**Background**

Small offices and equipment rooms keep modems, routers, small switches and power adapters in 19-inch cabinets. Much of this equipment has no rack ears. Installers need a fixed, ventilated 1U shelf to stand it on. The cabinets have posts at front and rear, and their spacing varies. One person fits the shelf with hand tools.

**Goals**

- Carry 12 kg spread over the floor, with at most 4 mm of sag and no lasting bend.
- Take cases 430 mm wide, the common full-width size, and 30 mm high, all within the shelf's own rack unit.
- Give 310 mm of floor depth for equipment and its plugs.
- Leave at least 15% of the floor open to rising warm air. A dropped M6 screw must not fall through the floor.
- Weigh at most 2.2 kg with all fixings, since the fitter holds it while starting the first screws.

**Constraints**

- Rack to EIA-310, M6 fixings. Front panel 482.6 x 43.66 mm within a unit of 44.45 mm; front fixings on 465.1 x 31.75 mm.
- Whatever stands between the posts, front or rear, must fit an opening 450 mm wide.
- The rear posts have the same hole pattern. Their forward faces lie anywhere from 340 to 430 mm behind the front posts' front faces. No drilling on site.
- An unloaded shelf must be able to hang from the front posts alone during fitting.
- Indoor use, dry air, no fan. The visible shelf matches the cabinets' light grey, RAL 7035.
- Volume 4,000 a year. Works cost at most 12 dollars, including fixings.
- Processes and suppliers are open.

## Design

## What 12 kg does to a shelf 44 mm high

The brief's load is 12 kg, or 118 N. Shelves get overloaded, so I size the chosen parts for 15 kg (147 N) and rate the shelf at that. I take the yield of mild sheet steel as 200 MPa and allow 120 MPa. DC01 by itself assures only 140 MPa, so the sheet for tray and supports is ordered with a certified yield of at least 200 MPa, which may cost a little more.

The spread load acts about 175 mm behind the front face. With the rear posts at their farthest, 147 x 175 / 431.5 = 60 N goes to the rear, 30 N a side, and 44 N goes to each front ear. At the nearest posts each rear side takes 147 x 175 / 341.5 / 2 = 38 N.

## Where the shelf is held

| Option | Result at the brief's limits |
| --- | --- |
| Front ears only, 1.5 mm sheet | 118 N x 175 mm = 20.6 N·m, or 324 N at each screw over 31.75 mm. With 8 mm from wall to screw head and half the ear's full height bending, which is generous since a corner relief will shorten it: 324 x 8 / 8.2 mm³ = 317 MPa. The ears fold. |
| The same in 2 mm sheet | 178 MPa, still over 120, and the tray alone weighs 2.4 kg |
| Fixed rear arms | Fit one post spacing; the brief's 90 mm range needs several versions |
| Sliding rear supports | Fit the whole range with one part. Chosen. |

The shelf therefore rests on four points: two front ears and two slotted supports on the side walls. On the front ears alone it has no load rating. By the sum used for fitting below, even 3 kg and the tray's own weight would put about 190 MPa in the ears, over my allowance, and more at the relief's corner: 175 x 190 / 74 = 450 MPa by the estimate below, far past yield. The front ears alone therefore hold only the empty shelf.

## Fitting 430 mm of equipment into a 450 mm opening

The walls are 439 mm apart outside and 436 inside. A 2 mm support lies outside each wall, which leaves 3.5 mm a side to the posts. A cage nut stands out further than that. Narrowing the body would cost equipment width.

I use a flat M6 nut with a flange 2.5 mm thick outside the support, and a screw head 2 mm high inside the wall. That gives 448 mm over the nuts and 432 mm between the heads.

## A floor that breathes and stays flat

A plain 1.5 mm sheet, 350 mm deep and spanning 436 mm, has a second moment of 350 x 1.5³ / 12 = 98 mm⁴. It would sag about 6 mm under 118 N, even before vents are cut. Lips along both free edges cure this. Their upright legs alone add 125 and 91 mm⁴.

- The front lip is 10 mm deep and points down, so equipment slides in freely. It sets the deck top 10 mm above the ears' lower edge, with 33.6 mm of height above it.
- The rear lip points up 7.5 mm above the deck and stops equipment sliding off.

The vents are slots of 28 x 4 mm at 45 degrees, 40 in a row. One slot opens 108.6 mm². Five rows would open 14% of the floor, so there are six, which open 17%. An M6 screw cannot pass a 4 mm slot. Unbroken strips 24 mm wide remain between rows and carry load to the walls.

The floor is 350 mm deep, more than the 310 asked for. The extra 40 mm carries the rear fixings back and shortens the supports' overhang.

## Walls, ears and the corner between them

The walls are full height for the first 80 mm, where the ears need it, then taper to 28 mm above the ears' lower edge. Bending peaks about 208 mm back: 44 N x 208 / 2 = 4.5 N·m on a wall 27.6 mm high, or 24 MPa. At the first square hole it is 4.3 N·m / 135 mm³ = 32 MPa.

The ear, wall and deck folds meet at one corner, which needs a relief. I stop it 15 mm up, leaving 28.7 mm of ear joined to the wall. During fitting, the tray's own 18 N puts 18 x 175 / 31.75 / 2 = 50 N on each screw. With half the joined height bending, that is 50 x 8 / 5.4 mm³ = 74 MPa in the ear. The relief's corner concentrates this, to an estimated 175 MPa, still to be tested.

## Meeting every post spacing

Each support has one slot of 164 x 8.2 mm. The bridges in a row of short slots would block the nuts at some spacings. Each wall has four square holes at 25 mm pitch, and two are used at a time. The first and fourth put the ear's rear face anywhere from 351 to 432 mm. Other pairs extend this to 301 and 482 mm without a gap.

A fitter will use any setting the slot allows, so I size the strip for the worst one: screws in the first two holes and the ear at 432 mm. There it carries 30 N, and the two 5.9 mm bands beside the slot bend over 131 mm: 85 MPa from bending plus 14 MPa of direct stress. In 1.5 mm strip that would be 131 MPa, over the allowance even before the twist from the offset ear. I choose 2 mm; there the twist and the tray's own weight come on top of 99 MPa and have yet to be worked out.

The screws are tightened to 4 N·m: 4 / (0.2 x 0.006) = 3.3 kN of clamp, or 500 N of friction a face at 0.15. The highest load at a screw is 30 x 171 / 25 = 205 N, at that same worst setting.

## What 4,000 a year pays for

A die for a blank this large would not pay at this volume, so the tray is punched on a turret with standard and cluster tools. It is one folded blank with no weld or rivet, which serves the cost aim. The supports are small, and one symmetric part serves both sides. At 8,000 a year a progressive die pays.

| Piece | Count | Material | Process | What it asks of the shape |
| --- | --- | --- | --- | --- |
| Tray | 1 | Steel DC01 of certified yield, 1.5 mm | Turret punch, six brake bends, powder coat RAL 7035 | One bend radius; 3 mm webs between vents; square holes 3.75 mm clear of the bend |
| Rear support | 2 | Steel DC01 of certified yield, 2 mm | Progressive die, tumble, zinc plate | Rounded corners; webs of at least 3.75 mm |
| Nut | 4 | Cold-heading steel C10C | Cold head, pierce, tap, zinc plate, flare into support | Ductile wire; hollow neck end |
| Screw | 4 | Steel, zinc plated | Bought: M6 x 6, serrated wafer head 14.5 x 2 | Head covers the 9.5 mm square hole |

Six M6 screws and cage nuts for the posts are also bought. The serrations bite through the powder coat and bond the tray to the plated supports.

## Fitting order

1. At the factory, two nuts are flared into each support so that they still slide.
2. In the rack, the tray goes in from the front and is screwed to the front posts.
3. The supports follow from the rear, because tray and support ears together do not pass between the posts. The nuts' flares drop into the square holes.
4. The side screws go in from inside the tray, finger tight.
5. Each support slides to its post and is screwed on. The side screws are then tightened.

## Check against the brief

The model below still lacks three changes asked for in this text: a higher deck and front lip, fewer square holes, and a rounded corner in the relief. It can't be released until they are in.

| Target | Verdict |
| --- | --- |
| 12 kg, no lasting bend | Missed by estimate with the screws one pitch apart: 233 MPa at the relief's corner, past yield. Holes and relief must change, as set out below. Other settings to be tested; sized for 15 kg |
| Sag at most 4 mm | To be tested; estimate 2.9 mm at 15 kg and full reach |
| Cases 430 wide, 30 high | Met: 432 and 33.6 mm; the higher deck will leave 30 mm or a little more. Width is tight, so the walls are gauged after bending. |
| Floor depth 310 mm | Met: 348 mm to the rear lip |
| 15% open, no dropped screws | Met: 17%, 4 mm slots. A screw can still roll off the open front edge. |
| 2.2 kg with fixings | Met: 2.0 kg |
| Panel and front fixings | Met: 482.6 x 43.66 mm; slots 12 x 7 on 465.1 x 31.75 mm |
| Within one unit | Missed under load, met only unloaded. The front lip has only 0.4 mm to the unit below and, with the floor's sag estimated at 2.9 mm, must be expected to dip past it under load; the dip is to be tested. The deck and its lip, kept 10 mm deep, must rise together into the 3.6 mm that 30 mm cases leave free; how far, and where the side holes, the corner relief, the walls' tapered edge and the supports' post holes then go, has to be worked out. |
| 450 mm opening | Met over the nuts: 448 mm; an estimated 449.1 with coat and worst bends. The supports' ears lie on the rear posts, so they go in from the rear. |
| Posts 340 to 430 mm, no drilling | Met for reach; the nearest spacings need another pair of holes. There the tray's end stands between the rear posts, so the supports must be passed in over it, which needs free room above. |
| Hangs on front posts unloaded | To be tested at the relief's corner |
| RAL 7035 | Met by the tray's coat |
| Indoor, dry air, no fan | Met: powder coat or zinc on every piece, and no fan used |
| 12 dollars | Not costed, so the works cost has to be added up from suppliers' prices; served by the one-piece tray, turret tooling and the single support part |

Weak spots, of which the first three stay open:

- A hand pressing 100 N on the middle of the front lip brings it to an estimated 185 MPa, over my allowance and less than a tenth under yield, so whether it springs back is still to be tested. If it doesn't, the lip needs a folded-back edge.
- A hard sideways push, around 250 N, may yield the metal locally at the relief, whose sharp corner must be rounded.
- At full reach with the screws one pitch apart, the front ears pass the allowance: an estimated 123 MPa at 482 mm, and probably more at 432 mm with the first two holes. At the relief's corner 123 MPa becomes 175 x 123 / 74 = 291 MPa, and 233 MPa at 12 kg. The first and fourth holes also reach 432 mm and bend the supports far less, but nothing makes the fitter use them. So the second and fourth holes must go, since the first and third alone reach 326 to 432 mm, and the rounded corner's stress has to be worked out for that pair.
- Removing the shelf takes tools, an empty deck and room for a hand above it.

design.py (build123d, millimetres) builds the pieces and their assembly, and ends with product, the parts list, where each made piece names the folder of its shop programs. Its other words: bodies: what moves as one, the first standing still; joints: a tree, each at 0 in the pose drawn; holds_by: the pair that keeps a setting, or hand, or load; stops: copies that meet at the end of a range; order: each copy with the way it comes from, and how far; show: about six seconds of the product at work; stands: false if it is held, hung or bolted down; mounted: what a wall, door or bench holds; set: formed after fitting; carries: the load of its use; yearly: how many are made in a year; spec: the ratings, loads, sizes and flows of such a product; tools: tool points with their payload.

FILE: design.py
"""19-inch 1U vented shelf, 350 deep, fixed at four points: two front ears and two sliding rear supports."""
from build123d import *

# Rack face to EIA-310 / IEC 60297: 19 inch, 1U, M6 screws
PANEL_W, PANEL_H = 482.6, 43.66
RACK_PITCH_X, RACK_PITCH_Z = 465.1, 31.75
RACK_SLOT_L, RACK_SLOT_W = 12, 7

# Tray: the ears' front face is y = 0, their lower edge z = 0
TRAY_T = 1.5  # sheet thickness and inside bend radius
BODY_W, DEPTH = 439, 350  # over supports and nuts the body stays inside the rack's opening of 450
SIDE = BODY_W / 2
DECK_TOP = 10
DECK_UNDER = DECK_TOP - TRAY_T
DECK_FRONT, DECK_REAR = 6, 346  # the deck's edges beside the lips
TAPER_START, WALL_REAR_TOP = 80, 28
EAR_W, EAR_R = 19.5, 3
RELIEF_Y, RELIEF_TOP = 4, 15  # the wedge stops low, so that the ears bear the tray's weight during fitting
CORNER_R = 1.5  # free corners of walls and lips
FRONT_LIP_W = 413
REAR_LIP_W, REAR_LIP_H = 420, 9
VENT_L, VENT_W, VENT_ANGLE = 28, 4, 45
VENT_PITCH, VENT_COUNT = 10, 40
ROW_FIRST, ROW_PITCH, ROW_COUNT = 63, 45, 6
VENT_ROWS = [(ROW_FIRST + i * ROW_PITCH, VENT_ANGLE * (-1) ** i) for i in range(ROW_COUNT)]
SQUARE = 9.5  # EIA-310 square hole; it keys and centres the nut
SQUARE_FIRST, SQUARE_PITCH, SQUARE_COUNT = 261, 25, 4
SQUARE_Z = 20
SQUARE_YS = [SQUARE_FIRST + i * SQUARE_PITCH for i in range(SQUARE_COUNT)]
WALL_OUTLINE = [(DECK_FRONT, DECK_TOP + TRAY_T), (RELIEF_Y, RELIEF_TOP), (RELIEF_Y, PANEL_H),
                (TAPER_START, PANEL_H), (DECK_REAR, WALL_REAR_TOP)]  # (y, z)

# Fasteners, in the first and last square hole of each wall: low heads inside, captive nuts outside.
# A cage nut would stand beyond the rack's opening, so a flat nut is flared into the support's slot instead
SCREW_D, SCREW_L = 6, 6
SCREW_YS = (SQUARE_YS[0], SQUARE_YS[-1])
NUT_D, NUT_H, NUT_EDGE_R = 16, 2.5, 0.5
NECK, NECK_L, NECK_R = 8, 3.1, 1  # square; it ends short of the screw's head, which clamps the wall
RIM, RIM_H, RIM_BORE = 9, 0.9, 8  # the neck's flared end, which lies in the square hole

# Rear support: symmetric about its long axis, so that one part serves both sides
SUPPORT_T = 2  # strip thickness and inside bend radius
SUPPORT_L, SUPPORT_H, SUPPORT_R = 180, 20, 2
SUPPORT_EAR = PANEL_W / 2 - SIDE
SUPPORT_Y = 426  # the ear's rear face
SLOT_L, SLOT_W = 164, NECK + 0.2  # one long slot in place of a row, so that every post distance is met
SLOT_FRONT = 5 - SUPPORT_L
POST_HOLE_X = RACK_PITCH_X / 2 - SIDE
POST_HOLE, POST_HOLE_R = 10, 3  # its top edge rests on an M6 screw in the unit's middle hole (EIA-310)
TRAVEL_IN = SUPPORT_Y + SLOT_FRONT + SLOT_L - SCREW_YS[1] - NECK / 2
TRAVEL_OUT = SCREW_YS[0] - NECK / 2 - SUPPORT_Y - SLOT_FRONT

RATED_KG = 15  # spread over the deck, on four posts; the front ears alone hold only the empty shelf


def angle_section(leg_x, leg_y, t):
    """A right-angle bend with an inside radius of t; its outside corner is the origin."""
    with BuildSketch() as section:
        Polygon((0, 0), (leg_x, 0), (leg_x, t), (t, t), (t, leg_y), (0, leg_y), align=None)
        fillet(section.vertices().sort_by_distance((t, t, 0))[0], t)
        fillet(section.vertices().sort_by_distance((0, 0, 0))[0], 2 * t)
    return section.sketch


def make_tray():
    with BuildPart() as tray:
        # Half the deck and one wall, trimmed to the wall's outline and pierced
        with BuildSketch(Plane((SIDE, 0, DECK_UNDER), x_dir=(-1, 0, 0), z_dir=(0, 1, 0))):
            add(angle_section(SIDE, PANEL_H - DECK_UNDER, TRAY_T))
        extrude(amount=DEPTH)
        with BuildSketch(Plane.YZ) as outline:
            Polygon((DECK_REAR, 0), (DECK_FRONT, 0), *WALL_OUTLINE, align=None)
            fillet(outline.vertices().sort_by_distance((DECK_REAR, WALL_REAR_TOP, 0))[0], CORNER_R)
            with Locations([(y, SQUARE_Z) for y in SQUARE_YS]):
                Rectangle(SQUARE, SQUARE, mode=Mode.SUBTRACT)
        extrude(amount=SIDE, dir=(1, 0, 0), mode=Mode.INTERSECT)

        # Ear, folded outward, with its relief and rack slots
        with BuildSketch(Plane.XY), Locations((SIDE - TRAY_T, 0)):
            add(angle_section(PANEL_W / 2 - SIDE + TRAY_T, RELIEF_Y, TRAY_T))
        extrude(amount=PANEL_H)
        fillet(tray.edges().filter_by(Axis.Y).group_by(Axis.X)[-1], EAR_R)
        with BuildSketch(Plane.XZ):
            Rectangle(PANEL_W / 2 - EAR_W, RELIEF_TOP, align=Align.MIN)
            with Locations((RACK_PITCH_X / 2, PANEL_H / 2)), GridLocations(0, RACK_PITCH_Z, 1, 2):
                SlotOverall(RACK_SLOT_L, RACK_SLOT_W)
        extrude(amount=-RELIEF_Y, mode=Mode.SUBTRACT)

        # Front lip folded down, rear lip folded up
        with BuildSketch(Plane((0, 0, DECK_TOP), x_dir=(0, 1, 0), z_dir=(-1, 0, 0))):
            add(angle_section(DECK_FRONT, DECK_TOP, TRAY_T))
        extrude(amount=-FRONT_LIP_W / 2)
        with BuildSketch(Plane((0, DEPTH, DECK_UNDER), x_dir=(0, -1, 0), z_dir=(-1, 0, 0))):
            add(angle_section(DEPTH - DECK_REAR, REAR_LIP_H, TRAY_T))
        extrude(amount=-REAR_LIP_W / 2)
        for corner in ((FRONT_LIP_W / 2, 0, 0), (REAR_LIP_W / 2, DEPTH, DECK_UNDER + REAR_LIP_H)):
            fillet(tray.edges().filter_by(Axis.Y).sort_by_distance(corner)[0], CORNER_R)
        mirror(about=Plane.YZ)

        # Herringbone vents
        with BuildSketch(Plane.XY.offset(DECK_UNDER)):
            for y, slant in VENT_ROWS:
                with Locations((0, y)), GridLocations(VENT_PITCH, 0, VENT_COUNT, 1):
                    SlotOverall(VENT_L, VENT_W, rotation=slant)
        extrude(amount=TRAY_T, mode=Mode.SUBTRACT)
    return tray.part


def make_support():
    """The face on the wall is x = 0, the ear's rear face y = 0."""
    with BuildPart() as support:
        with BuildSketch(Plane((0, 0, 0), x_dir=(1, 0, 0), z_dir=(0, 0, -1))):
            add(angle_section(SUPPORT_EAR, SUPPORT_L, SUPPORT_T))
        extrude(amount=SUPPORT_H / 2, both=True)
        fillet(support.edges().filter_by(Axis.Y).group_by(Axis.X)[-1], SUPPORT_R)
        fillet(support.edges().filter_by(Axis.X).group_by(Axis.Y)[0], SUPPORT_R)
        with BuildSketch(Plane.YZ), Locations((SLOT_FRONT + SLOT_L / 2, 0)):
            RectangleRounded(SLOT_L, SLOT_W, NECK_R)
        extrude(amount=SUPPORT_T, mode=Mode.SUBTRACT)
        with BuildSketch(Plane.XZ), Locations((POST_HOLE_X, 0)):
            RectangleRounded(POST_HOLE, POST_HOLE, POST_HOLE_R)
        extrude(amount=SUPPORT_T, mode=Mode.SUBTRACT)
    return support.part


def make_nut():
    """Sliding nut M6. Its flange bears on the support at z = 0; its neck runs in the slot, and its rim keeps it there."""
    with BuildPart() as nut:
        with BuildSketch():
            Circle(NUT_D / 2)
        extrude(amount=NUT_H)
        fillet(nut.edges().sort_by(Axis.Z)[-1], NUT_EDGE_R)
        with BuildSketch():
            RectangleRounded(NECK, NECK, NECK_R)
        extrude(amount=-NECK_L)
        with BuildSketch(Plane.XY.offset(-NECK_L)):
            RectangleRounded(RIM, RIM, NECK_R)
        extrude(amount=RIM_H)
        with Locations(Location((0, 0, -NECK_L), (180, 0, 0))):
            CounterSinkHole(SCREW_D / 2, RIM_BORE / 2, counter_sink_angle=90)
    return nut.part


def make_screw():
    """Wafer head screw M6. Its head covers the square hole; its teeth lock it and bite through the coat, to bond the tray."""
    head_d, head_h, bevel, key, key_depth, tip = 14.5, 2, 1, 4, 2, 0.5
    teeth, tooth_l, tooth_w, tooth_h = 12, 2, 1, 0.2
    with BuildPart() as screw:
        with BuildSketch(Plane.XZ):
            Polygon((0, head_h), (0, -SCREW_L), (SCREW_D / 2, -SCREW_L), (SCREW_D / 2, 0), (head_d / 2, 0),
                    (head_d / 2, head_h - bevel), (head_d / 2 - bevel, head_h), align=None)
        revolve(axis=Axis.Z)
        chamfer(screw.edges().filter_by(GeomType.CIRCLE).sort_by(Axis.Z)[0], tip)
        with BuildSketch(Plane.XY.offset(head_h)):
            RegularPolygon(key / 2, 6, major_radius=False)
        extrude(amount=-key_depth, mode=Mode.SUBTRACT)
        with BuildSketch(), PolarLocations(head_d / 2, teeth):
            Rectangle(2 * tooth_l, tooth_w)
        extrude(amount=tooth_h, mode=Mode.SUBTRACT)
    return screw.part


def on_screw_axes(x, outward):
    """Places at x from the middle on all four screw axes, right side first; z points outward (1) or inward (-1)."""
    return [Location((side * x, y, SQUARE_Z), (0, 90 * side * outward, 0)) for side in (1, -1) for y in SCREW_YS]


if __name__ == "__main__":
    support, screw, nut = make_support(), make_screw(), make_nut()
    assembly = Compound(children=[
        Location((0, 0, 0)) * make_tray(),  # Tray-1
        Location((SIDE, SUPPORT_Y, SQUARE_Z)) * support,  # Rear support-1
        Location((-SIDE, SUPPORT_Y, SQUARE_Z), (0, 180, 0)) * support,  # Rear support-2
        *[place * screw for place in on_screw_axes(SIDE - TRAY_T, -1)],  # Screw
        *[place * nut for place in on_screw_axes(SIDE + SUPPORT_T, 1)],  # Nut
    ])

# Each support: its name, its copy, its side, and the numbers of its front and rear fasteners
SUPPORTS = [("right support", "Rear support-1", 1, (1, 2)), ("left support", "Rear support-2", -1, (3, 4))]

product = {
    "name": "19-inch 1U vented rack shelf with rear supports",
    "yearly": 4000,
    "pieces": {
        # Sheet for tray and supports: yield certified at 200 MPa or more, since DC01 by itself assures only 140
        "Tray": {"folder": "tray", "material": "steel DC01 of certified yield", "finish": "#cbd0cc paint"},  # powder coat RAL 7035
        "Rear support": {"folder": "rear_support", "material": "steel DC01 of certified yield", "finish": "zinc steel"},
        "Nut": {"folder": "nut", "material": "cold-heading steel C10C", "finish": "zinc steel", "set": True},
        "Screw": {"bought": "serrated wafer head socket screw M6 x 6, head 14.5 x 2", "material": "steel", "finish": "zinc steel",
                  "threads": [{"male": True, "d": SCREW_D, "pitch": 1, "from": [0, 0, 0], "to": [0, 0, -SCREW_L]}]},
    },
    "bodies": {"tray": ["Tray-1"], **{name: [copy] for name, copy, _, _ in SUPPORTS}},
    # With the screws slack the ears slide from 351 to 432; with the nuts in other square holes, from 301 to 482
    "joints": [{"name": name, "type": "slide", "on": "tray", "moves": name, "at": [side * SIDE, SCREW_YS[0], SQUARE_Z],
                "axis": [0, 1, 0], "range": [-TRAVEL_IN, TRAVEL_OUT], "holds_by": [f"Nut-{front}", copy]}
               for name, copy, side, (front, _) in SUPPORTS],
    "stops": [{"joint": name, "at": end, "between": [copy, f"Nut-{n}"]}
              for name, copy, _, numbers in SUPPORTS for end, n in zip((TRAVEL_OUT, -TRAVEL_IN), numbers)],
    # The nuts are flared into the supports at the factory. In a rack the tray goes in first, from the front,
    # and the supports follow from the rear; one key tightens them from inside the tray
    "order": [{"put": ["Tray-1"]},
              *[step for name, copy, side, numbers in SUPPORTS for step in (
                  {"group": name, "steps": [{"put": [copy]},
                                            {"put": [f"Nut-{n}" for n in numbers], "from": [side, 0, 0], "travel": 20}]},
                  {"put": [f"@{name}"], "from": [side, 0, 0], "travel": 20},
                  {"put": [f"Screw-{n}" for n in numbers], "from": [-side, 0, 0], "travel": 20})]],
    "show": [{"move": {name: to for name, *_ in SUPPORTS}, "seconds": seconds}
             for to, seconds in ((-TRAVEL_IN, 2.5), (TRAVEL_OUT, 2.5), (0, 1))],
    "carries": [{"on": ["Tray-1"], "newtons": round(RATED_KG * 9.81)}],
    "stands": False,
    # Each is held at its ears only, by the rack's M6 screws and cage nuts, which are not drawn
    "mounted": ["Tray-1", "Rear support-1", "Rear support-2"],
    "spec": {"size": [PANEL_W, SUPPORT_Y, PANEL_H], "grams": 2000, "rated_kg": RATED_KG,
             "mates": [["Tray-1", "rack 19 1U"]],
             # A fixed shelf, unloaded for a swap. The supports and their nuts stay on the rear posts, sprung 1 aside
             "swap": {"pull": [0, -1, 0], "grip": "Tray-1", "tools": True,
                      "undo": [f"Screw-{n}" for *_, numbers in SUPPORTS for n in numbers]}},
}
